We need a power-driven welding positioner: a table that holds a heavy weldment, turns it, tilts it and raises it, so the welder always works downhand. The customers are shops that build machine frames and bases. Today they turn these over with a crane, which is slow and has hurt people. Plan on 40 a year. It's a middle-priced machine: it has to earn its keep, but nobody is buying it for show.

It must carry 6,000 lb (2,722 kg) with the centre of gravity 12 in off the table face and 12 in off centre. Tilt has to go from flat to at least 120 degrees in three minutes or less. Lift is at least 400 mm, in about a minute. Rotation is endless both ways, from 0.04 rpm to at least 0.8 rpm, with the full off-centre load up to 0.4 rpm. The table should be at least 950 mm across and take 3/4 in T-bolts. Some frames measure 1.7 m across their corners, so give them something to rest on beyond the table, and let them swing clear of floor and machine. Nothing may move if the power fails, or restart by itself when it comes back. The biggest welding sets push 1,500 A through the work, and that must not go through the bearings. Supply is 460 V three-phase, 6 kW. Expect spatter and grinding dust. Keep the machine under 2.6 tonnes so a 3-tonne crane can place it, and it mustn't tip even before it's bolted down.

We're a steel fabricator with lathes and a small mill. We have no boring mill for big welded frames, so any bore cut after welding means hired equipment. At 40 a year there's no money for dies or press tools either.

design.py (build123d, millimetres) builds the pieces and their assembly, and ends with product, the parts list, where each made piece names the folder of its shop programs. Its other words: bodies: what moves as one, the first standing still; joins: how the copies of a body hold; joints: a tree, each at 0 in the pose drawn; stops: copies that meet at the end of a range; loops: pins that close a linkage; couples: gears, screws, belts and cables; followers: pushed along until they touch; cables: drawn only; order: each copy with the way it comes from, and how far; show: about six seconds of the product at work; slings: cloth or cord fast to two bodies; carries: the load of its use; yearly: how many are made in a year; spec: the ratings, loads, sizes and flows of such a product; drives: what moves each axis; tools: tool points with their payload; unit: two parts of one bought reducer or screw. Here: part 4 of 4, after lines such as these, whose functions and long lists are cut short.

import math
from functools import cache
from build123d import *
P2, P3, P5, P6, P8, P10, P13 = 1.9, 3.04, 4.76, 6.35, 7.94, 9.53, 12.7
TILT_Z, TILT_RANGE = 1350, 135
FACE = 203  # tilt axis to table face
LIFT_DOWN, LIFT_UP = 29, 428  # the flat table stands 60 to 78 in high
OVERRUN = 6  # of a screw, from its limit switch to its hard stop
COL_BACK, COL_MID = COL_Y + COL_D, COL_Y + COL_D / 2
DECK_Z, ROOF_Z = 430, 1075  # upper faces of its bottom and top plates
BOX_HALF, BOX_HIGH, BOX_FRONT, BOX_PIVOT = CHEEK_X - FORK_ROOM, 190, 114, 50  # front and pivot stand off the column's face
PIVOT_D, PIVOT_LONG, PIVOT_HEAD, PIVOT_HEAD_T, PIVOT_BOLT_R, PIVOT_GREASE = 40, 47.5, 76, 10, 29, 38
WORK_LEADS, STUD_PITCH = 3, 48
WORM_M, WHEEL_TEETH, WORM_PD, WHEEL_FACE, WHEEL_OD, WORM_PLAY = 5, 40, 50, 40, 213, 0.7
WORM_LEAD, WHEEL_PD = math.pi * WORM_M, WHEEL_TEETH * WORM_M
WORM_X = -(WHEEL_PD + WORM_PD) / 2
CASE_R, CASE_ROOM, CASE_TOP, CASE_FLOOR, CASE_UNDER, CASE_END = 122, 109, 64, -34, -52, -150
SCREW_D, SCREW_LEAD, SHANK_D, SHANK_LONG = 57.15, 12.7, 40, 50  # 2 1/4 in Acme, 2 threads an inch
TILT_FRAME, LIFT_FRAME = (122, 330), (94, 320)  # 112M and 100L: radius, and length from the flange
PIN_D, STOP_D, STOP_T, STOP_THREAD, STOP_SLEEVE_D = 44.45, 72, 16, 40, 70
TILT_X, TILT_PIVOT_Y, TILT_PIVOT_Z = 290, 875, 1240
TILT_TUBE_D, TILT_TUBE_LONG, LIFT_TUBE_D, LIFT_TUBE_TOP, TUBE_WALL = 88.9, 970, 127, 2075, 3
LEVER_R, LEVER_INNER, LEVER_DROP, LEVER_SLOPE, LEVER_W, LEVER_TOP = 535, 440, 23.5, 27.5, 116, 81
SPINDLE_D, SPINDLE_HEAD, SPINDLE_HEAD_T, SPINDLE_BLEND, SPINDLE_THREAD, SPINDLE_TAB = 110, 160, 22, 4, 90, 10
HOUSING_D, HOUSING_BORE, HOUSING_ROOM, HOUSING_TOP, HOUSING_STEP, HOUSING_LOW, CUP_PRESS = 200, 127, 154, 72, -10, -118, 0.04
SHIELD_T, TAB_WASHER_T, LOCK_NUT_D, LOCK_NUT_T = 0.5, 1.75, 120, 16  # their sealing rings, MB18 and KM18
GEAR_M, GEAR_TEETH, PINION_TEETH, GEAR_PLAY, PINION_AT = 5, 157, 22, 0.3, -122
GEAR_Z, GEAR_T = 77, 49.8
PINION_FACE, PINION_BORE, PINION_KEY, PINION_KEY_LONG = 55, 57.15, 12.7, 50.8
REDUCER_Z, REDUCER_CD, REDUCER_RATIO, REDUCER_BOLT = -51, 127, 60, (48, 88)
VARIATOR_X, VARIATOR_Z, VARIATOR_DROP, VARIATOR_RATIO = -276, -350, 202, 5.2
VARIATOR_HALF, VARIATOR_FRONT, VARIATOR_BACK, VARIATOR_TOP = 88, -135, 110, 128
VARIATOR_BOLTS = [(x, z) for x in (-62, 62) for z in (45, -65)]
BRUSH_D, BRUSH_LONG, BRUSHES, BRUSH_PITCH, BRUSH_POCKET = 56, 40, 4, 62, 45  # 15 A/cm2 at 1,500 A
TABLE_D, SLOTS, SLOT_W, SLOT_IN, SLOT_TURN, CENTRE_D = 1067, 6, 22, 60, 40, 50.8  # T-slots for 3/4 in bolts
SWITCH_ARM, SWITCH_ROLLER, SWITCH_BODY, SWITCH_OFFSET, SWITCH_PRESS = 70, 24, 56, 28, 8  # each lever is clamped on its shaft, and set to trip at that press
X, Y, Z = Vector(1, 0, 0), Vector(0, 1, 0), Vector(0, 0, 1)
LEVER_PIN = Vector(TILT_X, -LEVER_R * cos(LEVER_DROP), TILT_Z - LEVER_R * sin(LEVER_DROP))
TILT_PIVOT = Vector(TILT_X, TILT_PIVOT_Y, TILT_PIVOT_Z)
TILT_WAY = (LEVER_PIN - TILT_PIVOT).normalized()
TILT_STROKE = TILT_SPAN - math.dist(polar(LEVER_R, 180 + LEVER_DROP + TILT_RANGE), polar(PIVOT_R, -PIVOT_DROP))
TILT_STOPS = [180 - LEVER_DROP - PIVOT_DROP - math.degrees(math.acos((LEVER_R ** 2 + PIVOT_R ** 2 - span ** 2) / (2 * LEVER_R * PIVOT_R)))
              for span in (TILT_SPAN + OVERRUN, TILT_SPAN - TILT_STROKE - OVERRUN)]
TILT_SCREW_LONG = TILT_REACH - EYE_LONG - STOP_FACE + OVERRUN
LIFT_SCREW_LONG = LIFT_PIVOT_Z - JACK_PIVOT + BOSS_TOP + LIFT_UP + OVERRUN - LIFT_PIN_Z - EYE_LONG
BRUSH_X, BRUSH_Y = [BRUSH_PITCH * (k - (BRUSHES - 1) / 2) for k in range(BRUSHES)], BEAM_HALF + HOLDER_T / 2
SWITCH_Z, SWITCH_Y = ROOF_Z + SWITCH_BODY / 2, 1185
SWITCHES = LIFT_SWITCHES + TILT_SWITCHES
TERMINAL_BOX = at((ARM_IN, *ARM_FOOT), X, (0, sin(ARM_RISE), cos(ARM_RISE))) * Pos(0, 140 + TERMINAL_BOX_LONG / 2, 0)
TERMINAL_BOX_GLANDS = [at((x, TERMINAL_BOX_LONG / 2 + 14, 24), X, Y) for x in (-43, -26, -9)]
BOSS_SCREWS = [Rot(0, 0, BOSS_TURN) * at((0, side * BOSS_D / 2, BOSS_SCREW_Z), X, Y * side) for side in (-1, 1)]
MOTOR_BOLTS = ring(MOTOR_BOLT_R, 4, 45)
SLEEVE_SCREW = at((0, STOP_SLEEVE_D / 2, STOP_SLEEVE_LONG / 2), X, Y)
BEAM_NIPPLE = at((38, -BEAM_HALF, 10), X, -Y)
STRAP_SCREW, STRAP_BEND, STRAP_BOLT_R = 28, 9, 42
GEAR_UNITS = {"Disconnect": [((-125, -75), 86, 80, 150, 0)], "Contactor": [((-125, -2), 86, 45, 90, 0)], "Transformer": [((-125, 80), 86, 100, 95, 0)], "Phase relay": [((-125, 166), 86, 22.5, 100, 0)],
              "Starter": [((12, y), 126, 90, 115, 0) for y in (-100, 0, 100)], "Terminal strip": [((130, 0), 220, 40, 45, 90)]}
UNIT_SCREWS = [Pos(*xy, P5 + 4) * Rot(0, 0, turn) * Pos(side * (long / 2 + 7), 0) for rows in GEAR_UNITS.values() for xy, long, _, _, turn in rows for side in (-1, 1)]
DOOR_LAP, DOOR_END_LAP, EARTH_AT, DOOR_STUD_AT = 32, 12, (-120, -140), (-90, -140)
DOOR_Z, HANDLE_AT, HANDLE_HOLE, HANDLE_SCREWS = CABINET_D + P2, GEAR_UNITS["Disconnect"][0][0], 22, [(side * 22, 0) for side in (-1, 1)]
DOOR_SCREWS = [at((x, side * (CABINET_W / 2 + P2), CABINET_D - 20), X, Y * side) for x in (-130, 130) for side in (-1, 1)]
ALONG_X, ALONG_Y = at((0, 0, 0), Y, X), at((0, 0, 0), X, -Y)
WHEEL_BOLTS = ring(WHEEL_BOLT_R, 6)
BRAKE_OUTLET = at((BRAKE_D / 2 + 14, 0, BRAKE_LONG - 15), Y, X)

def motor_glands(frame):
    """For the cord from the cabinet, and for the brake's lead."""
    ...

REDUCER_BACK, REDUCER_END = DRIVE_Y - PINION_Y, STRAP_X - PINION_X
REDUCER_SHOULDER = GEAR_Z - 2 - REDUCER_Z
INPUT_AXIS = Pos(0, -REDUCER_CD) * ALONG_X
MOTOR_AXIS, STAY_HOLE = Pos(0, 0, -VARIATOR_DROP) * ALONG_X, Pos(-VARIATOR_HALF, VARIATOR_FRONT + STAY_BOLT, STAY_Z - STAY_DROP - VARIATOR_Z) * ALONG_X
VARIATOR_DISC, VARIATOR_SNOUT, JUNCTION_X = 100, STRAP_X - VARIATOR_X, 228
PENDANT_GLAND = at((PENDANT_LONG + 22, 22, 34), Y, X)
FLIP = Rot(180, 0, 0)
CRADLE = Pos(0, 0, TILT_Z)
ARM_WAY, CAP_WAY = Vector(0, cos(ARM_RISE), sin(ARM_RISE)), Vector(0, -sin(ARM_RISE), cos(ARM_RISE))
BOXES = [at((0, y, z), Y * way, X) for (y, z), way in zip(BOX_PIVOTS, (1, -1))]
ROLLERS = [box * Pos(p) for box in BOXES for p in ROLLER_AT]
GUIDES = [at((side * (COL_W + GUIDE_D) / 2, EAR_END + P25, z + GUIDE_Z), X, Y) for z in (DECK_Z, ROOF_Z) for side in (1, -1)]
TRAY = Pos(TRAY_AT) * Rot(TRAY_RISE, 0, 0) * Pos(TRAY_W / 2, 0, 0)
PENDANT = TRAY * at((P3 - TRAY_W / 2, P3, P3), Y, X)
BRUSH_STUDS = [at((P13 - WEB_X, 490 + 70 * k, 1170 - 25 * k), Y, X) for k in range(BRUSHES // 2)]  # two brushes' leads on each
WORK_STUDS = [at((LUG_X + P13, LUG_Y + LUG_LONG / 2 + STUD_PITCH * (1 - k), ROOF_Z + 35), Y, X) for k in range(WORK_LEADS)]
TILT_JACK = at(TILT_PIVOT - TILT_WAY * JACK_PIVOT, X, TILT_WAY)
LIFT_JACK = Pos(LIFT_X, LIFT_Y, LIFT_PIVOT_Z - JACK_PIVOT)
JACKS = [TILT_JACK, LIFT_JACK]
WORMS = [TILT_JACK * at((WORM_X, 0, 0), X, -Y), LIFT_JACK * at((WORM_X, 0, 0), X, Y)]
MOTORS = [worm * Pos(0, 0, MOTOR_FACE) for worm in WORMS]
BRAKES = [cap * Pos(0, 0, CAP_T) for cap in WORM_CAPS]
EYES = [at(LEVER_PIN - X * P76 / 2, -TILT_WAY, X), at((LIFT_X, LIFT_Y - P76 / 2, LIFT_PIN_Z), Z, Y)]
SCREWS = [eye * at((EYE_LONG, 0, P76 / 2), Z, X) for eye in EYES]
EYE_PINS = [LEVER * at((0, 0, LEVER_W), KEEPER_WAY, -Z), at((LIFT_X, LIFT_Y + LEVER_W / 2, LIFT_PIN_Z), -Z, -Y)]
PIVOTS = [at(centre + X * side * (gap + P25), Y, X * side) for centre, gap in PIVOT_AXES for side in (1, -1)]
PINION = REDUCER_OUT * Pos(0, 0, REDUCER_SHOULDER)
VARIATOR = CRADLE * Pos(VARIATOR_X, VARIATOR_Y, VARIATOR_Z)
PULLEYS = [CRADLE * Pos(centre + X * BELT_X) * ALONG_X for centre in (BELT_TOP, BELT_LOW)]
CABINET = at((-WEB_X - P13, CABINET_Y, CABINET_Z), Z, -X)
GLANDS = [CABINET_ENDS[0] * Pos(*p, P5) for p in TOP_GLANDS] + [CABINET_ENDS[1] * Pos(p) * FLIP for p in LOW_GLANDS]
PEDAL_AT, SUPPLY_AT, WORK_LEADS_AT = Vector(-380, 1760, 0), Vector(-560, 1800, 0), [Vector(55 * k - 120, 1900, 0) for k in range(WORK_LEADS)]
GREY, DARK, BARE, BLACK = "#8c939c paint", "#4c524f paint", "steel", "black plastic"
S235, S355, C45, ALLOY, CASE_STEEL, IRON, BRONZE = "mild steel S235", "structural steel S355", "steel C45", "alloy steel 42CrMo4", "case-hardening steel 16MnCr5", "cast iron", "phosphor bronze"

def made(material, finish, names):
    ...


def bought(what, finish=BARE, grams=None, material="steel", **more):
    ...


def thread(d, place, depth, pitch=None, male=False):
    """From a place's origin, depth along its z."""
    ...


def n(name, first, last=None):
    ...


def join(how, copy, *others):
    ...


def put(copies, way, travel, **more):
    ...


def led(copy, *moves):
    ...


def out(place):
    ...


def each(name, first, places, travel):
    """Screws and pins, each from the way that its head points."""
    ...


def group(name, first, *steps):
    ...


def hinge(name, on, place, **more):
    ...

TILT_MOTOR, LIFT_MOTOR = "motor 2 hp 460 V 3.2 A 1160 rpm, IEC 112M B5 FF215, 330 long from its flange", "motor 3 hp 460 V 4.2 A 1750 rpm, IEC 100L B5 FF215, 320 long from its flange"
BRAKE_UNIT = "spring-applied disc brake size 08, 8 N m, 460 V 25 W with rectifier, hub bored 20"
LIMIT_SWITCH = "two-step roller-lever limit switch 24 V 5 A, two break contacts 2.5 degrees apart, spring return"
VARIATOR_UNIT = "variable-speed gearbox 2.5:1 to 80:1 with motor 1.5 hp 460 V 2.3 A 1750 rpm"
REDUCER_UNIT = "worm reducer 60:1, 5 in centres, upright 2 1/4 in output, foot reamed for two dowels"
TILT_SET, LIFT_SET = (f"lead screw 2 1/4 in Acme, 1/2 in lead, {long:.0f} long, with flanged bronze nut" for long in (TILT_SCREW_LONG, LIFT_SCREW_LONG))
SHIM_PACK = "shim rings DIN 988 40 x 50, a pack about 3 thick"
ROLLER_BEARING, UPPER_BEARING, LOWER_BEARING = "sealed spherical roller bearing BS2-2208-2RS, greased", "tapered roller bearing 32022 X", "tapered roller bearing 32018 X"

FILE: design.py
STANDARD = {"Cap washer": "ISO7089 M20", "Cap stud": "ROD M20x120", "Cap nut": "ISO4032 M20", "Pivot screw": "ISO4017 M8x25", "Switch screw": "ISO4762 M6x65", "Cover screw": "ISO4017 M10x30",
            "Wheel screw": "ISO4762 M8x35", "Barrel screw": "ISO4762 M8x16", "Adapter screw": "ISO4762 M8x45", "Brake screw": "ISO4762 M5x45", "Motor bolt": "ISO4017 M12x25", "Sleeve screw": "ISO4026 M6x6", "Handle screw": "ISO4762 M5x8",
            "Keeper screw": "ISO4017 M10x20", "Stop bolt": "ISO4017 M20x50", "Tube screw": "ISO4762 M8x20", "Boot screw": "ISO4762 M8x16", "Boss screw": "ISO4762 M8x16",
            "Reducer bolt": "ISO4017 M16x40", "Pinion bolt": "ISO4017 M12x30", "Variator washer": "ISO7089 M12", "Variator bolt": "ISO4017 M12x40", "Pulley screw": "ISO4026 M8x12", "Guard bolt": "ISO4017 M8x20",
            "Guard screw": "ISO4762 M6x10", "Box screw": "ISO4762 M6x16", "Holder screw": "ISO4762 M8x80", "Table bolt": "ISO4762 M20x90", "Cabinet screw": "ISO4762 M8x16", "Door screw": "ISO4762 M5x8", "Unit screw": "ISO4762 M5x10"}
PIECES = {
    **made(S355, GREY, "Base plate, Column web, Column side, Foot block, Screw bracket, Bottom plate, Top plate, Right web, Left web, Cheek, Bearing block, Bearing cap, Box side, "
                       "Tilt ear, Lift ear, Ear rib, Guide lug, Jack cover, Worm cap, Motor adapter, Beam end, Bulkhead, Trunnion, Spindle housing, Drive plate, Variator plate, Table top, Table hub"),
    **made(S235, GREY, "Right leg, Left leg, Right foot, Left foot, Leg nose, Foot nose, Lift dog, Gusset, Stiffener, Box face, Lifting loop, Pendant tray, Tray end, Grease pipe, Switch shelf, Tube flange, Tilt tube, "
                       "Tilt tube lid, Lift tube, Lift tube lid, Beam, Beam floor, Outer lever half, Inner lever half, Lever doubler, Tilt dog, Drive rib, Guard back, Guard cover, Guard rim, Guard strap, Guard stay, "
                       "Brush holder, Slot channel, Table rib, Skirt, Cabinet rail, Cabinet, Cabinet top, Cabinet floor, Cabinet door"),
    **made(S235, "#8f7f80 paint", "Long bar, Middle bar, Short bar"), **made(S235, "#c9c7c2 paint", "Centre stub"), **made(S355, "#8d7468 paint", "Screw eye"), **made(S235, "#8a5a48 paint", "Work lug"),
    **made(C45, BARE, "Roller, Pinion washer, Stop sleeve, Trunnion shim, Reducer shim"), **made(ALLOY, BARE, "Pivot pin, Eye pin, Stop washer, Spindle, Gear"), **made(CASE_STEEL, BARE, "Worm, Pinion"),
    **made("wear steel 450 HB", GREY, "Column flange"),  # the rollers' tracks
    **made(IRON, GREY, "Jack case"), **made(IRON, "#6c6a6c paint", "Big pulley, Small pulley"),
    **made(BRONZE, "bronze", "Trunnion bush, Eye bush"), **made("spring steel", BARE, "Brush spring"),
    **{name: {"bought": size} for name, size in STANDARD.items()},
    "Grease nipple": bought("grease nipple M10", threads=[thread(10, Location(), -8, male=True)]),
    "Roller pin": bought(f"induction-hardened and ground rod 40 f7 x {2 * BOX_HALF:.0f}, chamfered"),
    "Roller bearing inner": bought(ROLLER_BEARING, grams=340), "Roller bearing outer": bought(ROLLER_BEARING, grams=230), "Roller shim": bought(SHIM_PACK), "Fork shim": bought(SHIM_PACK),
    "Upper cup": bought(UPPER_BEARING, grams=950), "Upper cone": bought(UPPER_BEARING, grams=2100), "Upper shield": bought("metal sealing ring for bearing 32022 X"),
    "Lower cup": bought(LOWER_BEARING, grams=550), "Lower cone": bought(LOWER_BEARING, grams=1200), "Lower shield": bought("metal sealing ring for bearing 32018 X"),
    "Worm wheel": bought("stock worm wheel, throated, module 5, 40 teeth, right hand, for a 50 mm worm, bored and tapped", "bronze", material="bronze", threads=[thread(8, Pos(x, y, WHEEL_FACE / 2), -20) for x, y, _ in WHEEL_BOLTS]),
    "Jack brake": bought(BRAKE_UNIT, DARK, 1400), "Brake rotor": bought(BRAKE_UNIT, grams=150),
    "Guide stud": bought("cam follower NUKRE72", threads=[thread(24, Pos(0, 0, -24.5), -25, 1.5, True)]), "Guide roller": bought("cam follower NUKRE72"),
    "Guide nut": bought("hexagon nut DIN 934 M24 x 1.5", threads=[thread(24, Location(), 19, 1.5)]),
    "Spring pin": bought("heavy spring pin ISO 8752 16 x 70"), "Keeper": bought("eye bolt DIN 444 M10 x 90"), "Table dowel": bought("hardened dowel pin ISO 8734 16 x 40"),
    "Reducer dowel": bought("hardened dowel pin ISO 8734 20 x 40"), "Pinion lock washer": bought("wedge-lock washer pair M12"),
    "Ground stud": bought("weld stud M20 x 30 with nut"), "Earth stud": bought("weld stud M10 x 25 with nut"), "Door stud": bought("weld stud M6 x 16 with nut"),
    "Limit switch": bought(LIMIT_SWITCH, "#b4b4b0 paint", 600, "zinc"), "Switch lever": bought(LIMIT_SWITCH, "#b4b4b0 paint", 80, "zinc"),
    "Tilt screw": bought(TILT_SET, threads=[thread(20, Pos(0, 0, TILT_SCREW_LONG), -STOP_THREAD)]), "Tilt nut": bought(TILT_SET, "bronze", material="bronze"),
    "Lift screw": bought(LIFT_SET, threads=[thread(20, Pos(0, 0, LIFT_SCREW_LONG), -STOP_THREAD)]), "Lift nut": bought(LIFT_SET, "bronze", material="bronze"),
    "Thrust shaft ring": bought("thrust ball bearing 51117", grams=280), "Thrust housing ring": bought("thrust ball bearing 51117", grams=160),
    "Worm bearing inner": bought("ball bearing 63/32", grams=130), "Worm bearing outer": bought("ball bearing 63/32", grams=250),
    "Quill bearing inner": bought("ball bearing 6009", grams=110), "Quill bearing outer": bought("ball bearing 6009", grams=140),
    "Lip seal": bought("lip seal 28 x 47 x 7", "black rubber", 12, "rubber NBR"), "Quill seal": bought("lip seal 45 x 62 x 7", "black rubber", 16, "rubber NBR"),
    "Worm key": bought("parallel key DIN 6885 6 x 6 x 16"), "Motor key": bought("parallel key DIN 6885 8 x 7 x 50"), "Pinion key": bought("parallel key 1/2 x 1/2 x 2 in"),
    "Pulley key": bought("parallel key 1/4 x 1/4 x 1 3/8 in"),
    "Tilt stator": bought(TILT_MOTOR, DARK, 32000, "cast iron"), "Tilt rotor": bought(TILT_MOTOR, grams=11000),
    "Lift stator": bought(LIFT_MOTOR, DARK, 27000, "cast iron"), "Lift rotor": bought(LIFT_MOTOR, grams=8000),
    "Tilt boot": bought("sewn bellows 228 across, 20 folds, 1090 open, 70 closed, with laced cuffs", "#6f6568 fabric", 2500, "fabric"),
    "Lift boot": bought("sewn bellows 124 across, 30 folds, 1150 open, 140 closed, with flange and laced cuff", "#6f6568 fabric", 1400, "fabric"),
    "Reducer case": bought(REDUCER_UNIT, "#7d8383 paint", 42000, "cast iron", threads=[thread(8, INPUT_AXIS * Pos(-STRAP_BOLT_R, 0, REDUCER_END), 18)]),
    "Reducer wheel": bought(REDUCER_UNIT, grams=13000, threads=[thread(12, Pos(0, 0, REDUCER_SHOULDER + PINION_FACE - 1), -26)]), "Reducer worm": bought(REDUCER_UNIT, grams=3000),
    "Variator case": bought(VARIATOR_UNIT, "#7d8383 paint", 46000, "cast iron", threads=[*(thread(12, Pos(x, VARIATOR_BACK, z) * ALONG_Y, 22) for x, z in VARIATOR_BOLTS), thread(8, STAY_HOLE, 19)]),
    "Variator output": bought(VARIATOR_UNIT, grams=6000), "Rotation stator": bought(VARIATOR_UNIT, "#989ea4 paint", 27000, "cast iron"),
    "Rotation rotor": bought(VARIATOR_UNIT, grams=12000), "Speed dial": bought(VARIATOR_UNIT, "chrome", 800, "zinc"),
    "Belt": bought("cogged V-belt BX48", "black rubber", 220, "rubber CR"),
    "Brush": bought("copper-graphite brush 56 x 40, 375 A, with 95 mm2 lead", "copper", 560, "copper"),
    "Lock nut": bought("slotted lock nut KM18, M90 x 2", threads=[thread(SPINDLE_THREAD, Location(), LOCK_NUT_T, 2)]), "Tab washer": bought("tab washer MB18"),
    "Disconnect": bought("fused disconnect switch 3-pole 600 V 30 A, 15 A fuses", BLACK, 1200, "bakelite"),
    "Disconnect handle": bought("door-interlocked rotary handle IP65 for an 8 mm shaft", BLACK, 120, "PA6", threads=[thread(5, Pos(p), 9) for p in HANDLE_SCREWS]),
    "Door gasket": bought("self-adhesive EPDM foam strip 12 x 3", "black rubber", 10, "foam"),
    "Transformer": bought("control transformer 460 V to 24 V 150 VA, fused", DARK, 2800),
    "Contactor": bought("main contactor 3-pole 460 V 25 A with holding contact, 24 V coil", BLACK, 550, "bakelite"),
    "Phase relay": bought("phase-sequence and phase-failure relay 460 V, contact 24 V 5 A", BLACK, 150, "bakelite"),
    "Starter": bought("interlocked reversing starter 460 V 9 A with overload relay, 24 V coils", BLACK, 1300, "bakelite"),
    "Terminal strip": bought("terminal strip 32 poles 600 V 20 A with earth bar", BLACK, 300, "bakelite"),
    "Terminal box": bought("terminal box 24 V, 8 poles, three glands", "#b4b4b0 paint", 450, "aluminium"),
    "Gland": bought("cable gland M20 with cord grip, 7 to 14", BLACK, 20, "PA6", threads=[thread(20, Location(), -9, 1.5, True)]),
    "Pendant": bought("pendant station 24 V, seven buttons and emergency stop", "#9c9294 paint", 1600, "aluminium"),
    "Foot switch": bought("hooded foot switch 24 V 5 A", DARK, 2600, "cast iron"),
    "Supply plug": bought("plug 3-phase and earth 480 V 20 A", BLACK, 300, "PA6"), "Work lead plug": bought("welding cable plug 500 A for 120 mm2", "black rubber", 380, "brass"),
}


def jack_copies(k, axis):
    """The copies of jack k that stand, that turn with its wheel, and that turn with its worm."""
    pair, six = (2 * k - 1, 2 * k), (6 * k - 5, 6 * k)
    case = [*(f"{name}-{k}" for name in ("Jack case", "Jack cover", "Worm cap", "Motor adapter", "Lip seal", "Quill seal", "Worm bearing outer", "Quill bearing outer", "Jack brake")),
            f"{axis} stator-1", f"{axis} boot-1", f"{axis} tube-1", f"{axis} tube lid-1", f"Grease nipple-{k + 3}", f"Grease nipple-{k + 5}", *n("Cover screw", *six), *n("Boss screw", *pair), *n("Thrust housing ring", *pair),
            *(c for name in ("Barrel screw", "Adapter screw", "Motor bolt") for c in n(name, 4 * k - 3, 4 * k)), *n("Brake screw", 3 * k - 2, 3 * k)]
    wheel = [f"Worm wheel-{k}", f"{axis} nut-1", *n("Wheel screw", *six), *n("Thrust shaft ring", *pair)]
    worm = [*(f"{name}-{k}" for name in ("Worm", "Worm key", "Brake rotor", "Motor key", "Worm bearing inner", "Quill bearing inner")), f"{axis} rotor-1"]
    return case, wheel, worm


def jack_joins(k, axis):
    return [*join("press", f"Worm-{k}", f"Worm bearing inner-{k}", f"Quill bearing inner-{k}", f"Brake rotor-{k}"), [f"Lip seal-{k}", f"Worm cap-{k}", "press"], [f"Quill seal-{k}", f"Motor adapter-{k}", "press"],
            *join("press", f"Screw eye-{k}", f"Eye bush-{k}", f"Spring pin-{k}"), [f"{axis} tube-1", f"{axis} tube lid-1", "weld"]]


def jack_steps(k, axis):
    jack, worm, eye = Plane(JACKS[k - 1]), Plane(WORMS[k - 1]), Plane(EYES[k - 1])
    up, shaft, a, b = jack.z_dir, worm.z_dir, 2 * k - 1, 2 * k
    bearing = lambda name: [f"{name} bearing inner-{k}", f"{name} bearing outer-{k}"]
    thrust = lambda i: [f"Thrust shaft ring-{i}", f"Thrust housing ring-{i}"]
    sideways = lambda name, first, bolts, back: [led(f"{name}-{first + i}", back, (worm.x_dir * x + worm.y_dir * y).normalized() * 60) for i, (x, y, _) in enumerate(bolts)]
    return [
        group(f"{axis} worm", f"Worm-{k}", put(bearing("Quill"), shaft, 80), put(f"Worm key-{k}", worm.x_dir, 10)),
        group(f"{axis} wheel", [f"{axis} nut-1", f"{axis} screw-1"], put(f"Worm wheel-{k}", -up, 1250), put(n("Wheel screw", 6 * k - 5, 6 * k), up, 40)),
        group(f"{axis} cap", f"Worm cap-{k}", put(f"Lip seal-{k}", shaft, 20)),
        group(f"{axis} adapter", f"Motor adapter-{k}", put(f"Quill seal-{k}", -shaft, 20)),
        group(f"{axis} motor", [f"{axis} stator-1", f"{axis} rotor-1"], put(f"Motor key-{k}", worm.x_dir, 10)),
        group(f"{axis} eye", f"Screw eye-{k}", put(f"Eye bush-{k}", eye.z_dir, 90), put(f"Grease nipple-{k + 7}", -eye.y_dir, 15)),
        group(f"{axis} tube", f"{axis} tube-1", put(f"{axis} tube lid-1", -up if k == 1 else up, 20), *[put("Tube flange-1", up, 20)] * (k == 1)),
        group(f"{axis} jack", f"Jack case-{k}", put(thrust(a), up, 120), put(f"@{axis} wheel", up, 1100), put(thrust(b), up, 1250),
              put(f"@{axis} worm", shaft, 16 * WORM_LEAD, lead=WORM_LEAD, at=list(worm.origin)), put(bearing("Worm"), -shaft, 65), put(f"@{axis} cap", -shaft, 45), put(n("Barrel screw", 4 * k - 3, 4 * k), -shaft, 40),
              put(f"@{axis} adapter", shaft, 60), put(n("Adapter screw", 4 * k - 3, 4 * k), shaft, 65), put([f"Jack brake-{k}", f"Brake rotor-{k}"], -shaft, 30), put(n("Brake screw", 3 * k - 2, 3 * k), -shaft, 60),
              put(f"Jack cover-{k}", up, 1250), put(n("Cover screw", 6 * k - 5, 6 * k), up, 35), put(f"Grease nipple-{k + 3}", up, 15), put(f"Grease nipple-{k + 5}", jack.y_dir, 15),
              put(f"@{axis} motor", shaft, 70), *sideways("Motor bolt", 4 * k - 3, MOTOR_BOLTS, shaft * 27), put(f"Stop washer-{k}", eye.x_dir, 110), put(f"Stop bolt-{k}", eye.x_dir, 130),
              *[put("Stop sleeve-1", up, 150), put("Sleeve screw-1", out(SCREWS[0] * SLEEVE_SCREW), 10)] * (k == 1), put(f"{axis} boot-1", -eye.x_dir, 1180),
              *[put(n("Boot screw", 1, 4), -up, 17)] * (k == 2), put(f"@{axis} eye", -eye.x_dir, 80), put(f"Spring pin-{k}", eye.z_dir, 80), put(f"@{axis} tube", eye.x_dir, 480),
              *[put(n("Tube screw", 1, 4), -up, 25)] * (k == 1), *(led(f"Boss screw-{a + i}", out(JACKS[k - 1] * p) * 20, Plane(JACKS[k - 1] * p).x_dir * 200) for i, p in enumerate(BOSS_SCREWS))),
    ]


def pivot_steps(first, way):
    """Both shims slide in from one way. The third pin and its screws come in between the lift jack and the column."""
    moves = lambda k: ((f"Pivot pin-{k}", PIVOT_LONG + 5, 34), (f"Pivot screw-{2 * k - 1}", 26, 2 * PIVOT_BOLT_R), (f"Pivot screw-{2 * k}", 26, 1), (f"Grease nipple-{k + 9}", 16, 34))
    return [put(n("Fork shim", first, first + 1), way, 110), *(led(copy, out(PIVOTS[k - 1]) * travel, *(Z * rise, -Y * 400) * (k == 3)) for k in (first, first + 1) for copy, travel, rise in moves(k))]


def box_steps(k):
    toward, rollers = Plane(BOXES[k - 1]).x_dir, (2 * k - 1, 2 * k)
    bearing = lambda i: [f"Roller bearing inner-{i}", f"Roller bearing outer-{i}"]
    return [*(group(f"roller {r}", f"Roller-{r}", put(bearing(2 * r - 1), X, 40), put(bearing(2 * r), -X, 40)) for r in rollers),
            group(f"box {k}", f"Box face-{k}", put(n("Box side", *rollers), toward, 20),
                  *(step for r in rollers for step in (put(f"@roller {r}", toward, 120), put(n("Roller shim", 2 * r - 1, 2 * r), toward, 80), put(f"Roller pin-{r}", X, 340)))),
            put(f"@box {k}", -toward, 200), *pivot_steps(3 + 2 * k, -toward)]

def eye_pin_steps(k):
    pin = Plane(EYE_PINS[k - 1])
    return [put(f"Eye pin-{k}", -pin.z_dir, LEVER_W + 20), put(f"Keeper-{k}", pin.x_dir, 70), put(f"Keeper screw-{k}", pin.z_dir, 25)]


def switch_steps(k):
    place, side = SWITCHES[k - 1]
    way = Plane(place).y_dir * side
    return [put([f"Limit switch-{k}", f"Switch lever-{k}"], way if k != 1 else Z, 60 if k > 2 else 350), put(n("Switch screw", 2 * k - 1, 2 * k), way, 70)]


GROUND_STUDS = n("Ground stud", 1, len(BRUSH_STUDS + WORK_STUDS))
ORDER = [
    group("column", "Column web-1", put("Column flange-1", -Y, 20), put("Column flange-2", Y, 20), put("Column side-1", X, 60), put("Column side-2", -X, 60), put("Lift dog-1", X, 40), put("Lift dog-2", -X, 40)),
    {"put": ["Base plate-1"]}, put("@column", Z, 30), put("Foot block-1", X, 30), put("Foot block-2", -X, 30),
    put(["Right leg-1", "Left leg-1"], Z, 400), put(["Right foot-1", "Left foot-1"], Z, 400), put(n("Leg nose", 1, 2) + n("Foot nose", 1, 2), Z, 200), put(n("Screw bracket", 1, 2), Z, 200),
    group("carriage", "Bottom plate-1", put("Stiffener-1", -Z, 20), put(n("Guide lug", 1, 2), Z, 20), put(n("Cheek", 1, 2), Z, 20), put(["Right web-1", "Left web-1"], Z, 700), put("Gusset-1", -Y, 150), put(n("Ear rib", 1, 2), Y, 300),
          put(n("Bearing block", 1, 2), CAP_WAY, 100), put("Top plate-1", Z, 100), put(n("Guide lug", 3, 4), Z, 20), put(n("Tilt ear", 1, 2) + n("Lift ear", 1, 2), Z, 90),
          put(n("Switch shelf", 1, 2), -X, 100), put(["Work lug-1", "Lifting loop-1"], Z, 200), put(["Pendant tray-1", *GROUND_STUDS], X, 100), put("Tray end-1", -Y, 20), put(n("Cabinet rail", 1, 2), -X, 100)),
    put("@carriage", Z, 1500), *box_steps(1), *box_steps(2), *(put([f"Guide stud-{k}", f"Guide roller-{k}"], Y, 150) for k in range(1, 5)),
    *(led(f"Guide nut-{k}", -Y * 26, aside, Y * 400) for k, aside in enumerate((X * 140, -X * 140, Z * 150, Z * 150), 1)),
    put("Terminal box-1", -X, 100), led(n("Box screw", 1, 2), out(TERMINAL_BOX) * 65, -X * 200), *(step for k in range(1, 5) for step in switch_steps(k)),
    *jack_steps(2, "Lift"), put("@Lift jack", Z, 1600), *pivot_steps(3, -Y), *eye_pin_steps(2),
    *jack_steps(1, "Tilt"), led("@Tilt jack", TILT_WAY * 250, Z * 900), *pivot_steps(1, Plane(TILT_JACK).y_dir),
    group("lever", "Outer lever half-1", put("Lever doubler-1", -X, 60)), group("lever side", "Inner lever half-1", put("Lever doubler-2", X, 60)),
    group("spindle", "Spindle-1", put("Gear-1", -Z, 300), put("Upper shield-1", -Z, 250), put("Upper cone-1", -Z, 250), put(n("Table dowel", 1, 2), Z, 30)),
    group("guard", "Guard back-1", put("Guard rim-1", X, 20), put("Guard stay-1", -Y, 60)), group("guard cover", "Guard strap-1", put("Guard cover-1", -X, 60)),
    group("cradle", "Beam-1", put("Spindle housing-1", -Z, 220), put("Grease pipe-1", -Y, 80), put(n("Bulkhead", 1, 2), -Z, 170), put("Beam end-1", X, 20), put("Beam end-2", -X, 20), put("Trunnion-1", X, 110), put("Trunnion-2", -X, 110),
          put("Beam floor-1", -Z, 100), put("@lever", -Y, 200), put("@lever side", -X, 30), put("Tilt dog-1", -Y, 20), put("Tilt dog-2", Y, 20), put(n("Drive rib", 1, 2), -Y, 60), put("Variator plate-1", -Y, 60), put("Drive plate-1", -Y, 20),
          put("Upper cup-1", Z, 50), put("Lower cup-1", -Z, 50), put("Grease nipple-3", -Y, 20), put("Brush holder-1", Y, 20), put(n("Holder screw", 1, 2), Y, 90), put(n("Brush spring", 1, BRUSHES), Z, 90), put(n("Brush", 1, BRUSHES), Z, 50),
          put(n("Reducer dowel", 1, 2), -Y, 25), put("Reducer shim-1", -Y, 30), put(["Reducer case-1", "Reducer wheel-1", "Reducer worm-1"], -Y, 60), put(n("Reducer bolt", 1, 4), -Y, 41), put("Pinion key-1", Plane(PINION).x_dir, 20),
          put("Pinion-1", Z, 70), put("Pinion washer-1", Z, 20), put("Pinion lock washer-1", Z, 20), put("Pinion bolt-1", Z, 35), put("@spindle", Z, 270),
          put("Lower cone-1", -Z, 60), put("Lower shield-1", -Z, 40), put("Tab washer-1", -Z, 40), put("Lock nut-1", -Z, 35),
          put(["Variator case-1", "Variator output-1", "Rotation stator-1", "Rotation rotor-1", "Speed dial-1"], -Y, 400), put(n("Variator washer", 1, 4), Y, 10), put(n("Variator bolt", 1, 4), Y, 45),
          put("@guard cover", -X, 100), put("Guard bolt-1", -X, 25), put(n("Pulley key", 1, 2), Y, 10), put(["Big pulley-1", "Small pulley-1"], -X, 60), put(n("Pulley screw", 1, 2), Z, 20),
          {"put": ["Belt-1"], "in_place": "wound"},  # an endless belt, slipped over the pulleys with the variator raised in its slots
          put("@guard", -X, 220), led("Guard bolt-2", -X * 22, -Z * 200), put("Guard screw-1", -Y, 20), put("Trunnion shim-1", X, 210), put("Trunnion shim-2", -X, 210), put("Trunnion bush-1", X, 210), put("Trunnion bush-2", -X, 210)),
    put("@cradle", CAP_WAY, 900), put(n("Bearing cap", 1, 2), CAP_WAY, 70), put(n("Cap stud", 1, 8), CAP_WAY, 105),
    put(n("Cap washer", 1, 8), CAP_WAY, 30), put(n("Cap nut", 1, 8), CAP_WAY, 30), put(n("Grease nipple", 1, 2), CAP_WAY, 15), *eye_pin_steps(1),
    group("table", "Table top-1", put("Table hub-1", -Z, 20), put(n("Slot channel", 1, SLOTS), -Z, 20), put(n("Table rib", 1, SLOTS), -Z, 20), put("Skirt-1", -Z, 100)),
    put("@table", Z, 100), put(n("Table bolt", 1, SLOTS), Z, 120), put(["Centre stub-1", *n("Long bar", 1, 2), "Middle bar-1"], Z, 20), put(["Middle bar-2", "Short bar-1"], Z, 60),
    group("cabinet", "Cabinet-1", put("Cabinet top-1", Z, 20), put("Cabinet floor-1", -Z, 20), put("Earth stud-1", -X, 180), *each("Gland", 1, GLANDS, 15)),
    put("@cabinet", -X, 100), put(n("Cabinet screw", 1, 4), -X, 180), put(["Disconnect-1", "Contactor-1", "Transformer-1", "Phase relay-1", *n("Starter", 1, 3), "Terminal strip-1"], -X, 180), put(n("Unit screw", 1, len(UNIT_SCREWS)), -X, 180),
    group("door", "Cabinet door-1", put("Door stud-1", X, 20), put("Door gasket-1", X, 40), put("Disconnect handle-1", -X, 20), put(n("Handle screw", 1, 2), X, 15)),
    put("@door", -X, 50), *each("Door screw", 1, [CABINET * place for place in DOOR_SCREWS], 12), put("Pendant-1", out(TRAY), 100), put(["Foot switch-1", "Supply plug-1", *n("Work lead plug", 1, WORK_LEADS)], Z, 60),
]

TILT_CASE, TILT_WHEEL, TILT_WORM = jack_copies(1, "Tilt")
LIFT_CASE, LIFT_WHEEL, LIFT_WORM = jack_copies(2, "Lift")
SWITCH_TURN = math.degrees(math.asin(SWITCH_PRESS / SWITCH_ARM))


def cable(d, finish, *stretches):
    """Each stretch: a body, how far before a corner its bend may begin, and the corners."""
    corners = [(body, ease, Vector(p)) for body, ease, *points in stretches for p in points]
    legs = [b[2] - a[2] for a, b in zip(corners, corners[1:])]
    room = [leg.length if k in (0, len(legs) - 1) else leg.length / 2 for k, leg in enumerate(legs)]
    through = [(corners[0][0], corners[0][2], legs[0])]
    for k, (body, ease, p) in enumerate(corners[1:-1]):
        back = min(ease, room[k], room[k + 1])
        through += [(body, p - legs[k].normalized() * back, legs[k]), (body, p + legs[k + 1].normalized() * back, legs[k + 1])]
    through.append((corners[-1][0], corners[-1][2], legs[-1]))
    apart = [a for a, b in zip(through, through[1:]) if (a[1] - b[1]).length > 2] + through[-1:]
    return {"d": d, "finish": finish, "through": [[body, [round(v, 1) for v in p], [round(v, 3) for v in way.normalized()]] for body, p, way in apart]}


def into(port, lead=60):
    """The last two corners of a cable that ends in a gland."""
    return (port * Pos(0, 0, lead)).position, port.position


def from_cabinet(k, *corners):
    """From the terminal strip up through gland k and onto the top plate."""
    gland, strip = GLANDS[k].position, CABINET * Pos(GEAR_UNITS["Terminal strip"][0][0][0] - 5, 0, P5 + 45)
    top = 1240 - 15 * k + 50 * (k % 2)
    return ("carriage", 58, (strip.position.X, gland.Y, strip.position.Z), (gland.X, gland.Y, strip.position.Z)), ("carriage", 90, (gland.X, gland.Y, top)), ("carriage", 60, *corners)


def behind_column(k, d):
    """Lane k on the top plate, round the lift jack and the column."""
    z = ROOF_Z + d / 2
    return (-585 - 18 * k, 1070 + 20 * k, z + 14), (-408 - 18 * k, 1260, z), (-408 - 18 * k, 1400 + 18 * k, z), (408 + 18 * k, 1400 + 18 * k, z)


def turn_on_tube(y, r):
    """One turn of the pendant's spare lead, which hangs on the tilt screw's tube."""
    top = TILT_PIVOT_Z + (y - TILT_PIVOT_Y) * TILT_WAY.Z / TILT_WAY.Y + TILT_TUBE_D / 2 + 9
    return (TILT_X + r, y + 6, top), (TILT_X - r, y - 6, top), (TILT_X - r, y - 18, top - 2 * r), (TILT_X + r, y - 30, top - 2 * r)


def brake_lead(k, body):
    """From the brake round the jack's case to the motor's terminals."""
    worm, clear = WORMS[k], CASE_R + 18 - WORM_X
    start, end = ((worm.inverse() * port).position for port in (BRAKES[k] * BRAKE_OUTLET, BRAKE_GLANDS[k]))
    return cable(7, CORD, (body, 45, *((worm * Pos(p)).position for p in (start, (clear, 0, start.Z), (clear, 0, end.Z), end))))


def brush_lead(k):
    """Out through the holder's floor, along the beam, and in a slack loop to its stud."""
    x, apart, stud = BRUSH_X[k], 15 * k, BRUSH_STUDS[k // 2] * Pos(15 * (k % 2) - 7.5, 0, 30)
    side, run = apart - 535, TILT_Z - 30 - apart
    return cable(13, "copper", ("cradle", 30, (x, BRUSH_Y, TILT_Z + GEAR_Z - BRUSH_LONG), (x, BRUSH_Y, run), (side, BRUSH_Y, run)),
                 ("carriage", 80, (side, 400, run - 30), (side, 410, 1085 - apart), (side, stud.position.Y + 10, 1075 - apart), *into(stud, 62 + apart)))


def work_lead(k):
    """From its stud over the top plate, down behind the carriage, and along the floor to its plug."""
    stud, plug, apart = (WORK_STUDS[k] * Pos(10, 0, 20)).position, WORK_LEADS_AT[k], 26 * k
    x, z = 200 + apart, ROOF_Z + 24
    return cable(22, CORD, ("carriage", 90, stud, (stud.X + apart, stud.Y + 35, z), (stud.X + apart, 1330 + apart / 2, z), (x + 60, 1470 + apart, z), (x, 1545 + apart, z - 40), (x, 1545 + apart, 600)),
                 ("base", 200, (x - 20, 1560 + apart, 140), (60, 1590 + apart, 11), (plug.X, 1620 + apart, 21), plug + (0, -84, 21)))


def in_cabinet(d, *corners, finish="black plastic"):
    return cable(d, finish, ("carriage", 30, *((CABINET * Pos(p)).position for p in corners)))


CORD, EARTH_WIRE = "#5a5350 rubber", "#7fae2a plastic"
MOTOR_GLANDS, BRAKE_GLANDS = ([motor * motor_glands(frame)[k] for motor, frame in zip(MOTORS, (TILT_FRAME, LIFT_FRAME))] for k in (0, 1))
SWITCH_GLANDS = [place * Pos(SWITCH_OFFSET + SWITCH_BODY / 2, 0, -130) * FLIP for place, _ in SWITCHES]
BOX_GLANDS = [TERMINAL_BOX * place for place in TERMINAL_BOX_GLANDS]
JUNCTION = VARIATOR * MOTOR_AXIS * Pos(0, 195, JUNCTION_X) * ALONG_X * Pos(0, 0, 70)
SUPPLY_GLAND, PEDAL_GLAND = GLANDS[-2].position, GLANDS[-1].position
LOW_RUN = DECK_Z + 8

# Rails
#   460 V, 3 phases and earth, 10 A: supply plug, 4 x 2.5 mm2 cord, fused disconnect (15 A); from there the transformer and the phase relay, and through the main contactor the bus to three reversing starters
#   24 V, 6 A: transformer, terminal strip. The main contactor's coil lies in series with the emergency stop, the phase relay and the three overload contacts. The start button pulls it in, and it
#     holds itself through the second contacts of all four limit switches, which are the final limits. Its holding contact also feeds the starters' coils, so nothing moves again until start is pressed,
#     and a welded starter is cut off with its brake. Holding start bridges only the final limits, to back an axis off. On the wrong phase order it cannot be started
#   earth: the cord's fourth core, the disconnect's earth terminal, the cabinet's own stud with a lead to the door's, the strip's earth bar, then the fourth core of each motor cord
#   welding return, 1,500 A: bare table face, gear, four brushes, their 95 mm2 leads, two ground studs, carriage, work lug, three 120 mm2 leads; it shunts spindle bearings and trunnions, and stays off the column's rollers
# Loads
#   rotation motor 2.3 A: starter 1, terminal strip, 4 x 1.5 mm2 cord; run by the pendant or the hooded foot switch
#   tilt motor 3.2 A and its brake: starter 2, 4 x 1.5 mm2 cord; the first contacts of limit switches 3 and 4 open its coils, by 4 x 0.75 mm2 cords to the terminal box and 8 x 0.5 mm2 from there
#   lift motor 4.2 A and its brake: starter 3, 4 x 1.5 mm2 cord; the first contacts of limit switches 1 and 2 open its coils, by 4 x 0.75 mm2 cords
#   each brake is wired across its motor by a 3 x 0.75 mm2 lead, and closes by spring when the starter or the main contactor drops out
CABLES = [
    cable(14, CORD, ("carriage", 55, SUPPLY_GLAND + Z * 43, SUPPLY_GLAND - Z * 110, (-700, 990, LOW_RUN + 12), (-425, 1380, LOW_RUN)), ("carriage", 150, (-340, 1520, LOW_RUN)),
          ("base", 150, (-100, 1600, 7), (-190, 1760, 7), (-310, 1600, 7), (-440, 1560, 22), SUPPLY_AT + (0, -220, 31), SUPPLY_AT + (0, -124, 31))),
    cable(10, CORD, ("carriage", 55, PEDAL_GLAND + Z * 160, PEDAL_GLAND - Z * 100, (-672, 985, LOW_RUN + 6), (-398, 1360, LOW_RUN)), ("carriage", 150, (-300, 1500, LOW_RUN)),
          ("base", 150, (-60, 1470, 110), (-170, 1560, 30), (-290, 1510, 35), PEDAL_AT + (0, -215, 40), PEDAL_AT + (0, -135, 30))),
    in_cabinet(10, (-125, -35, 30), (-125, -24.5, 30)), in_cabinet(10, (-82, -2, 30), (-51, -2, 30)), in_cabinet(10, (0, -55, 30), (0, -45, 30)), in_cabinet(10, (0, 45, 30), (0, 55, 30)),
    in_cabinet(6, (-135, -35, 135), (-135, 60, 135), (-135, 60, P5 + 95)), in_cabinet(6, (-125, 130, 30), (-125, 154.8, 30)),
    in_cabinet(6, (-82, 166, 30), (130, 166, 30), (130, 110, 30)), in_cabinet(6, (-110, -16, P5 + 90), (-110, -16, 140), (120, -16, 140), (120, -16, P5 + 45)),
    in_cabinet(6, (-82, 85, 30), (-51, 85, 30)), *(in_cabinet(10, (75, y, 25), (110, y, 25)) for (_, y), *_ in GEAR_UNITS["Starter"]),
    cable(14, CORD, *from_cabinet(0, (-575, 900, ROOF_Z + 70), (-480, 1058, ROOF_Z + 7), (-260, 1058, ROOF_Z + 9), (-170, 990, ROOF_Z + 5)),
          ("carriage", 250, (-104, 960, 839), (-49, 790, 492), (8, 640, 280), (33, 410, 135), (34, 220, 165), (32, 50, 320)), ("cradle", 250, (33, -60, 551), (21, -120, 843), *into(JUNCTION, 75))),
    cable(8, CORD, *from_cabinet(1, (-585, 960, ROOF_Z + 50), (-490, 1085, ROOF_Z + 4), (-340, 1085, SWITCH_Z), (-220, 965, SWITCH_Z + 5), *into(SWITCH_GLANDS[0], 90))),
    cable(8, CORD, *from_cabinet(2, (-595, 1010, ROOF_Z + 30), (-500, 1108, ROOF_Z + 4), (-290, 1108, SWITCH_Z), (-240, 1010, SWITCH_Z + 10), *into(SWITCH_GLANDS[1], 45))),
    cable(8, CORD, *from_cabinet(3, *behind_column(0, 8), (408, 990, ROOF_Z + 4), (430, 900, 1090), (595, 760, 1000), (595, 420, 930), *into(BOX_GLANDS[2], 110))),
    cable(8, CORD, ("carriage", 55, *into(SWITCH_GLANDS[2], 50)[::-1], (470, 400, 980), *into(BOX_GLANDS[0], 80))),
    cable(8, CORD, ("carriage", 55, *into(SWITCH_GLANDS[3], 70)[::-1], (490, 460, 950), *into(BOX_GLANDS[1], 135))),
    cable(12, CORD, *from_cabinet(4, *behind_column(1, 12), (426, 995, ROOF_Z + 6)), ("carriage", 150, (480, 880, 760), (430, 830, 555), (323, 830, 497), (215, 830, 505)),
          ("tilt jack", 150, (180, 830, 610), (225, 830, 715), *into(MOTOR_GLANDS[0], 75))),
    cable(12, CORD, *from_cabinet(5, *behind_column(2, 12)[:3], (380, 1436, ROOF_Z + 6), (505, 1450, ROOF_Z + 6)), ("carriage", 150, (530, 1450, 650), (445, 1500, 650), (440, 1620, 1000)),
          ("tilt jack", 150, *(p for y, r in ((1700, 150), (1590, 130), (1510, 105), (1460, 100), (1410, 100)) for p in turn_on_tube(y, r))),
          ("carriage", 110, (545, 1370, 1110), (570, 1330, 790), (570, 1230, 590)), ("carriage", 200, (606, 1128, DECK_Z + 7), (670, 940, DECK_Z + 7), (690, 740, 700)), ("carriage", 60, *into(PENDANT * PENDANT_GLAND, 60))),
    cable(14, CORD, *from_cabinet(6, (-650, 1120, ROOF_Z + 22), (-480, 1300, ROOF_Z + 7), (-480, 1450, ROOF_Z + 7), (-440, 1620, ROOF_Z - 10), (MOTOR_GLANDS[1].position.X, 1720, ROOF_Z + 10), *into(MOTOR_GLANDS[1], 80))),
    brake_lead(0, "tilt jack"), brake_lead(1, "carriage"), *(brush_lead(k) for k in range(BRUSHES)), *(work_lead(k) for k in range(WORK_LEADS)),
    in_cabinet(4, (EARTH_AT[0], -115, 22), (EARTH_AT[0], EARTH_AT[1] + 5, 22), finish=EARTH_WIRE),
    in_cabinet(4, (EARTH_AT[0] + 5, EARTH_AT[1], 22), (-95, EARTH_AT[1], 22), (-70, -155, 22), (130, -155, 22), (130, -110, 22), finish=EARTH_WIRE),
    in_cabinet(4, (EARTH_AT[0], EARTH_AT[1], P5 + 25), (*EARTH_AT, 60), (-175, EARTH_AT[1], 90), (*DOOR_STUD_AT, 120), (*DOOR_STUD_AT, DOOR_Z - 16), finish=EARTH_WIRE),
]

product = {
    "name": "P&H WP-6 welding positioner, 6,000 lb",
    "yearly": 40,
    "pieces": PIECES,
    # The lift screw stands on a pin and its jack hangs on two more, across it; they only rock as the frame flexes, and count as base and carriage
    # The roller boxes are free on their pins, but the column lets them swivel only a twentieth of a degree; they count as carriage
    # The brushes slide as they wear and the speed dial is cranked by hand and stays where its screw leaves it; they count as cradle
    # Guide nuts, and cover, barrel, adapter, brake, motor, wheel, keeper, stop and set screws, go in with thread locker
    "bodies": {
        "base": ["Base plate-1"],
        "carriage": ["Bottom plate-1", "Top plate-1", "Right web-1", "Left web-1", "Gusset-1", "Stiffener-1", "Lifting loop-1", "Work lug-1", "Pendant tray-1", "Tray end-1", "Pendant-1", "Terminal box-1", *GROUND_STUDS, *n("Box screw", 1, 2), *LIFT_CASE,
                     *(c for name in ("Cheek", "Bearing block", "Bearing cap", "Trunnion bush", "Grease nipple", "Box face", "Tilt ear", "Lift ear", "Ear rib", "Switch shelf", "Cabinet rail", "Handle screw") for c in n(name, 1, 2)),
                     *(c for name in ("Box side", "Roller pin", "Guide lug", "Guide stud", "Guide nut", "Limit switch", "Boot screw", "Cabinet screw", "Door screw") for c in n(name, 1, 4)),
                     *(c for name in ("Cap washer", "Cap stud", "Cap nut", "Pivot pin", "Switch screw", "Roller bearing inner", "Roller shim", "Fork shim") for c in n(name, 1, 8)), *n("Pivot screw", 1, 16), *n("Grease nipple", 10, 17),
                     "Cabinet-1", "Cabinet top-1", "Cabinet floor-1", "Cabinet door-1", "Door gasket-1", "Door stud-1", "Earth stud-1", "Disconnect-1", "Disconnect handle-1", "Contactor-1", "Phase relay-1", "Transformer-1", "Terminal strip-1",
                     *n("Starter", 1, 3), *n("Unit screw", 1, len(UNIT_SCREWS)), *n("Gland", 1, len(GLANDS))],
        "cradle": ["Beam-1", "Beam floor-1", "Spindle housing-1", "Outer lever half-1", "Inner lever half-1", "Eye pin-1", "Keeper-1", "Keeper screw-1", "Drive plate-1", "Variator plate-1", "Reducer shim-1", "Grease pipe-1", "Grease nipple-3", "Reducer case-1", "Variator case-1", "Rotation stator-1",
                   "Speed dial-1", "Belt-1", "Guard back-1", "Guard cover-1", "Guard rim-1", "Guard strap-1", "Guard stay-1", "Guard screw-1", "Brush holder-1", "Upper cup-1", "Lower cup-1", *n("Reducer bolt", 1, 4), *n("Variator washer", 1, 4), *n("Variator bolt", 1, 4),
                   *(c for name in ("Bulkhead", "Beam end", "Trunnion", "Trunnion shim", "Lever doubler", "Tilt dog", "Drive rib", "Guard bolt", "Holder screw", "Reducer dowel") for c in n(name, 1, 2)),
                   *n("Brush spring", 1, BRUSHES), *n("Brush", 1, BRUSHES)],
        "table": ["Table top-1", "Table hub-1", "Skirt-1", "Gear-1", "Spindle-1", "Upper cone-1", "Lower cone-1", "Upper shield-1", "Lower shield-1", "Tab washer-1", "Lock nut-1",
                  "Centre stub-1", "Short bar-1", *n("Long bar", 1, 2), *n("Middle bar", 1, 2), *n("Table dowel", 1, 2),
                  *(c for name in ("Slot channel", "Table rib", "Table bolt") for c in n(name, 1, SLOTS))],
        "pinion": ["Pinion-1", "Reducer wheel-1", "Pinion key-1", "Pinion washer-1", "Pinion lock washer-1", "Pinion bolt-1"],
        "reducer input": ["Reducer worm-1", "Big pulley-1", "Pulley key-1", "Pulley screw-1"],
        "variator output": ["Variator output-1", "Small pulley-1", "Pulley key-2", "Pulley screw-2"],
        "rotation rotor": ["Rotation rotor-1"],
        "tilt jack": [*TILT_CASE, "Tube flange-1", *n("Tube screw", 1, 4)],
        "tilt screw": ["Tilt screw-1", "Screw eye-1", "Eye bush-1", "Spring pin-1", "Grease nipple-8", "Stop sleeve-1", "Sleeve screw-1", "Stop washer-1", "Stop bolt-1"],
        "tilt wheel": TILT_WHEEL, "tilt worm": TILT_WORM, "lift wheel": LIFT_WHEEL, "lift worm": LIFT_WORM,
        **{f"roller {k}": [f"Roller-{k}", *n("Roller bearing outer", 2 * k - 1, 2 * k)] for k in range(1, 5)},
        **{f"guide {k}": [f"Guide roller-{k}"] for k in range(1, 5)},
        **{f"switch {k}": [f"Switch lever-{k}"] for k in range(1, 5)},
    },
    "joins": [  # arc welds, nearly all of them fillets; the lever's flange and its halves' seam are groove welds
        *join("weld", "Column web-1", *n("Column flange", 1, 2)), *(j for k in (1, 2) for j in join("weld", f"Column side-{k}", *n("Column flange", 1, 2), f"Lift dog-{k}")),
        *join("weld", "Base plate-1", *n("Column flange", 1, 2), *n("Column side", 1, 2), *n("Foot block", 1, 2), "Right leg-1", "Left leg-1", "Right foot-1", "Left foot-1"),
        *(j for k, side in ((1, "Right"), (2, "Left")) for j in (
            *join("weld", f"Foot block-{k}", *n("Column flange", 1, 2), f"{side} foot-1"), *join("weld", f"{side} leg-1", "Column flange-1", f"Foot block-{k}", f"Leg nose-{k}"), [f"{side} foot-1", f"Foot nose-{k}", "weld"],
            *join("weld", f"{side} web-1", "Bottom plate-1", "Top plate-1", f"Cheek-{k}", f"Bearing block-{k}"), *join("weld", f"Cheek-{k}", "Bottom plate-1", "Top plate-1"),
            *join("weld", f"Ear rib-{k}", f"{side} web-1", "Bottom plate-1", "Top plate-1"), [f"Guide lug-{k}", f"Cheek-{k}", "weld"],
            [f"Bearing block-{k}", "Bottom plate-1", "weld"], *join("weld", f"Box face-{k}", *n("Box side", 2 * k - 1, 2 * k)),
            *join("weld", f"Trunnion-{k}", f"Bulkhead-{k}", f"Beam end-{k}"), *join("weld", "Beam-1", f"Bulkhead-{k}", f"Beam end-{k}", f"Tilt dog-{k}", f"Drive rib-{k}"),
            [f"Drive rib-{k}", "Drive plate-1", "weld"], [f"Table dowel-{k}", "Gear-1", "press"], [f"Reducer dowel-{k}", "Drive plate-1", "press"])),
        *join("weld", "Foot block-2", *n("Screw bracket", 1, 2)), *join("weld", "Bottom plate-1", "Gusset-1", "Stiffener-1", *n("Guide lug", 1, 2)),
        *join("weld", "Top plate-1", *n("Guide lug", 3, 4), *n("Tilt ear", 1, 2), *n("Lift ear", 1, 2), "Work lug-1"), *join("weld", "Left web-1", "Gusset-1", *GROUND_STUDS[:-WORK_LEADS], *n("Cabinet rail", 1, 2)),
        *join("weld", "Right web-1", *n("Switch shelf", 1, 2)), *join("weld", "Pendant tray-1", "Bottom plate-1", "Tray end-1"), *join("weld", "Work lug-1", *GROUND_STUDS[-WORK_LEADS:]), ["Tilt ear-1", "Lifting loop-1", "weld"],
        *([f"Roller bearing outer-{k}", f"Roller-{(k + 1) // 2}", "press"] for k in range(1, 9)),
        *(j for k in (1, 2) for side in (2 * k - 1, 2 * k) for j in join("press", f"Box side-{side}", *n("Roller pin", 2 * k - 1, 2 * k))),
        *jack_joins(1, "Tilt"), *jack_joins(2, "Lift"), ["Tilt tube-1", "Tube flange-1", "weld"],
        *join("weld", "Beam-1", "Beam floor-1", "Spindle housing-1", "Outer lever half-1", "Inner lever half-1"), *join("weld", "Spindle housing-1", "Beam floor-1", "Grease pipe-1"), ["Beam-1", "Grease pipe-1", "weld"],
        *join("weld", "Beam floor-1", "Outer lever half-1", "Inner lever half-1", *n("Beam end", 1, 2)),
        *join("weld", "Outer lever half-1", "Inner lever half-1", "Lever doubler-1"), ["Inner lever half-1", "Lever doubler-2", "weld"],
        *join("weld", "Variator plate-1", "Beam-1", "Drive rib-2"), *join("weld", "Guard rim-1", "Guard back-1", "Guard stay-1"), ["Guard strap-1", "Guard cover-1", "weld"],
        *join("press", "Spindle-1", "Gear-1", "Upper cone-1"), *join("press", "Spindle housing-1", "Upper cup-1", "Lower cup-1"), ["Reducer wheel-1", "Pinion-1", "press"],
        *join("weld", "Table top-1", "Table hub-1", "Skirt-1", "Centre stub-1", "Short bar-1", *n("Long bar", 1, 2), *n("Middle bar", 1, 2), *n("Slot channel", 1, SLOTS), *n("Table rib", 1, SLOTS)),
        *(j for k in range(1, SLOTS + 1) for j in join("weld", f"Table rib-{k}", "Table hub-1", "Skirt-1")),
        *join("weld", "Cabinet-1", "Cabinet top-1", "Cabinet floor-1", "Earth stud-1"), ["Cabinet door-1", "Door stud-1", "weld"], ["Cabinet door-1", "Door gasket-1", "glue"],
        *join("rests", "Pendant-1", "Pendant tray-1", "Tray end-1"),
    ],
    "joints": [
        {"name": "lift", "type": "slide", "on": "base", "moves": "carriage", "at": [0, COL_MID, DECK_Z], "axis": [0, 0, 1], "range": [-LIFT_DOWN - OVERRUN, LIFT_UP + OVERRUN]},  # 457 between the limit switches
        {"name": "tilt", "type": "hinge", "on": "carriage", "moves": "cradle", "at": [0, 0, TILT_Z], "axis": [1, 0, 0], "range": TILT_STOPS},  # 135 between the limit switches
        {"name": "rotation", "type": "hinge", "on": "cradle", "moves": "table", "at": [0, 0, TILT_Z], "axis": [0, 0, 1]},
        hinge("pinion", "cradle", PINION), hinge("reducer input", "cradle", PULLEYS[0]), hinge("variator output", "cradle", PULLEYS[1]), hinge("rotation rotor", "cradle", VARIATOR * MOTOR_AXIS),
        hinge("tilt jack", "carriage", Pos(TILT_PIVOT) * ALONG_X),
        {"name": "tilt screw", "type": "slide", "on": "tilt jack", "moves": "tilt screw", "at": list(TILT_JACK.position), "axis": list(-TILT_WAY), "range": [-OVERRUN, TILT_STROKE + OVERRUN]},
        hinge("tilt wheel", "tilt jack", TILT_JACK), hinge("tilt worm", "tilt jack", WORMS[0]), hinge("lift wheel", "carriage", LIFT_JACK), hinge("lift worm", "carriage", WORMS[1]),
        *(hinge(f"roller {k}", "carriage", place) for k, place in enumerate(ROLLERS, 1)), *(hinge(f"guide {k}", "carriage", place) for k, place in enumerate(GUIDES, 1)),
        *(hinge(f"switch {k}", "carriage", place * ALONG_X, range=travel) for k, ((place, _), travel) in enumerate(zip(SWITCHES, ([0, 15], [0, 15], [0, 15], [SWITCH_TURN - 15, SWITCH_TURN])), 1)),
    ],
    "stops": [{"joint": "lift", "at": -LIFT_DOWN - OVERRUN, "between": ["Bottom plate-1", "Foot block-1"]}, {"joint": "lift", "at": LIFT_UP + OVERRUN, "between": ["Jack cover-2", "Stop washer-2"]},
              {"joint": "tilt", "at": TILT_STOPS[0], "between": ["Jack case-1", "Stop washer-1"]}, {"joint": "tilt", "at": TILT_STOPS[1], "between": ["Jack cover-1", "Stop sleeve-1"]}],
    "loops": [{"between": ["tilt screw", "cradle"], "at": list(LEVER_PIN), "axis": [1, 0, 0]}],
    "couples": [
        {"follows": "pinion", "drive": "rotation", "ratio": -GEAR_TEETH / PINION_TEETH, "between": ["Pinion-1", "Gear-1"]},
        {"follows": "reducer input", "drive": "pinion", "ratio": REDUCER_RATIO, "between": ["Reducer worm-1", "Reducer wheel-1"], "unit": True},
        {"follows": "variator output", "drive": "reducer input", "between": ["Small pulley-1", "Big pulley-1"], "belt": "Belt-1"},
        {"follows": "rotation rotor", "drive": "variator output", "ratio": -VARIATOR_RATIO, "between": ["Rotation rotor-1", "Variator output-1"], "unit": True},
        {"follows": "tilt wheel", "drive": "tilt screw", "ratio": 360 / SCREW_LEAD, "between": ["Tilt nut-1", "Tilt screw-1"], "unit": True},
        {"follows": "tilt worm", "drive": "tilt wheel", "ratio": -WHEEL_TEETH, "between": ["Worm-1", "Worm wheel-1"]},
        {"follows": "lift wheel", "drive": "lift", "ratio": 360 / SCREW_LEAD, "between": ["Lift nut-1", "Lift screw-1"], "unit": True},
        {"follows": "lift worm", "drive": "lift wheel", "ratio": WHEEL_TEETH, "between": ["Worm-2", "Worm wheel-2"]},
        *({"follows": f"roller {k}", "drive": "lift", "between": [f"Roller-{k}", f"Column flange-{(k + 1) // 2}"], "friction": True} for k in range(1, 5)),
        *({"follows": f"guide {k}", "drive": "lift", "between": [f"Guide roller-{k}", "Column flange-2"], "friction": True} for k in range(1, 5)),
    ],
    "followers": [{"joint": f"switch {k}", "between": [f"Switch lever-{k}", dog], "toward": way} for k, dog, way in ((1, "Lift dog-1", -1), (2, "Lift dog-2", -1), (3, "Tilt dog-1", -1), (4, "Tilt dog-2", 1))],
    "slings": [["Tilt boot-1", "tilt jack", "tilt screw"], ["Lift boot-1", "carriage", "base"]],  # bellows, which stretch and fold along their screws
    # Jacks pass 26% of their motors' power: 63 kN each, the tilt's at 6.1 mm/s and the lift's at 9.3. Screw and worm both lock themselves at rest
    # at level the jack gives 11 kN m, where the load 305 off centre asks 8.8. That load asks 54 kN of it at most
    # The variator is drawn set for 0.48 rpm and full torque; its dial gives 0.03 to 1 rpm (6 degrees a second, at 4.5 kN m)
    # The gear is left at the 30 HRC of its plate: 1000 MPa on its flanks at full eccentric load serves for some 100,000 turns
    "drives": [
        {"joint": "lift", "by": ["Lift stator-1", "Lift rotor-1"], "rated": 63000, "peak": 113000, "speed": 9.3, "brake": True},
        {"joint": "tilt", "by": ["Tilt stator-1", "Tilt rotor-1"], "rated": 19000, "peak": 34000, "speed": 0.84, "brake": True},
        {"joint": "rotation", "by": ["Rotation stator-1", "Rotation rotor-1"], "rated": 9500, "peak": 14000, "speed": 2.85},
    ],
    "tools": [{"on": "Table top-1", "at": [0, 0, TILT_Z + FACE + 305], "payload_kg": 2722}],
    "cables": CABLES,
    "order": ORDER,
    "show": [{"move": {"lift": 400}, "seconds": 1.2}, {"move": {"tilt": 45}, "seconds": 1}, {"move": {"rotation": 180}, "seconds": 2, "steady": True},
             {"move": {"tilt": 90}, "seconds": 1}, {"move": {"rotation": 360}, "seconds": 2, "steady": True}, {"move": {"tilt": 0, "lift": 0}, "seconds": 1.8}],
    "carries": [{"on": ["Table top-1"], "newtons": 26700}],
    "spec": {"grams": 2300000, "volts": 460, "watts": 6000,
             "flows": [{"of": "grease", "bar": 2, "bore": 3, "in": list((CRADLE * BEAM_NIPPLE * Pos(0, 0, -16)).position), "out": [0, (SPINDLE_D + HOUSING_BORE) / 4, TILT_Z - 20]}]},
}
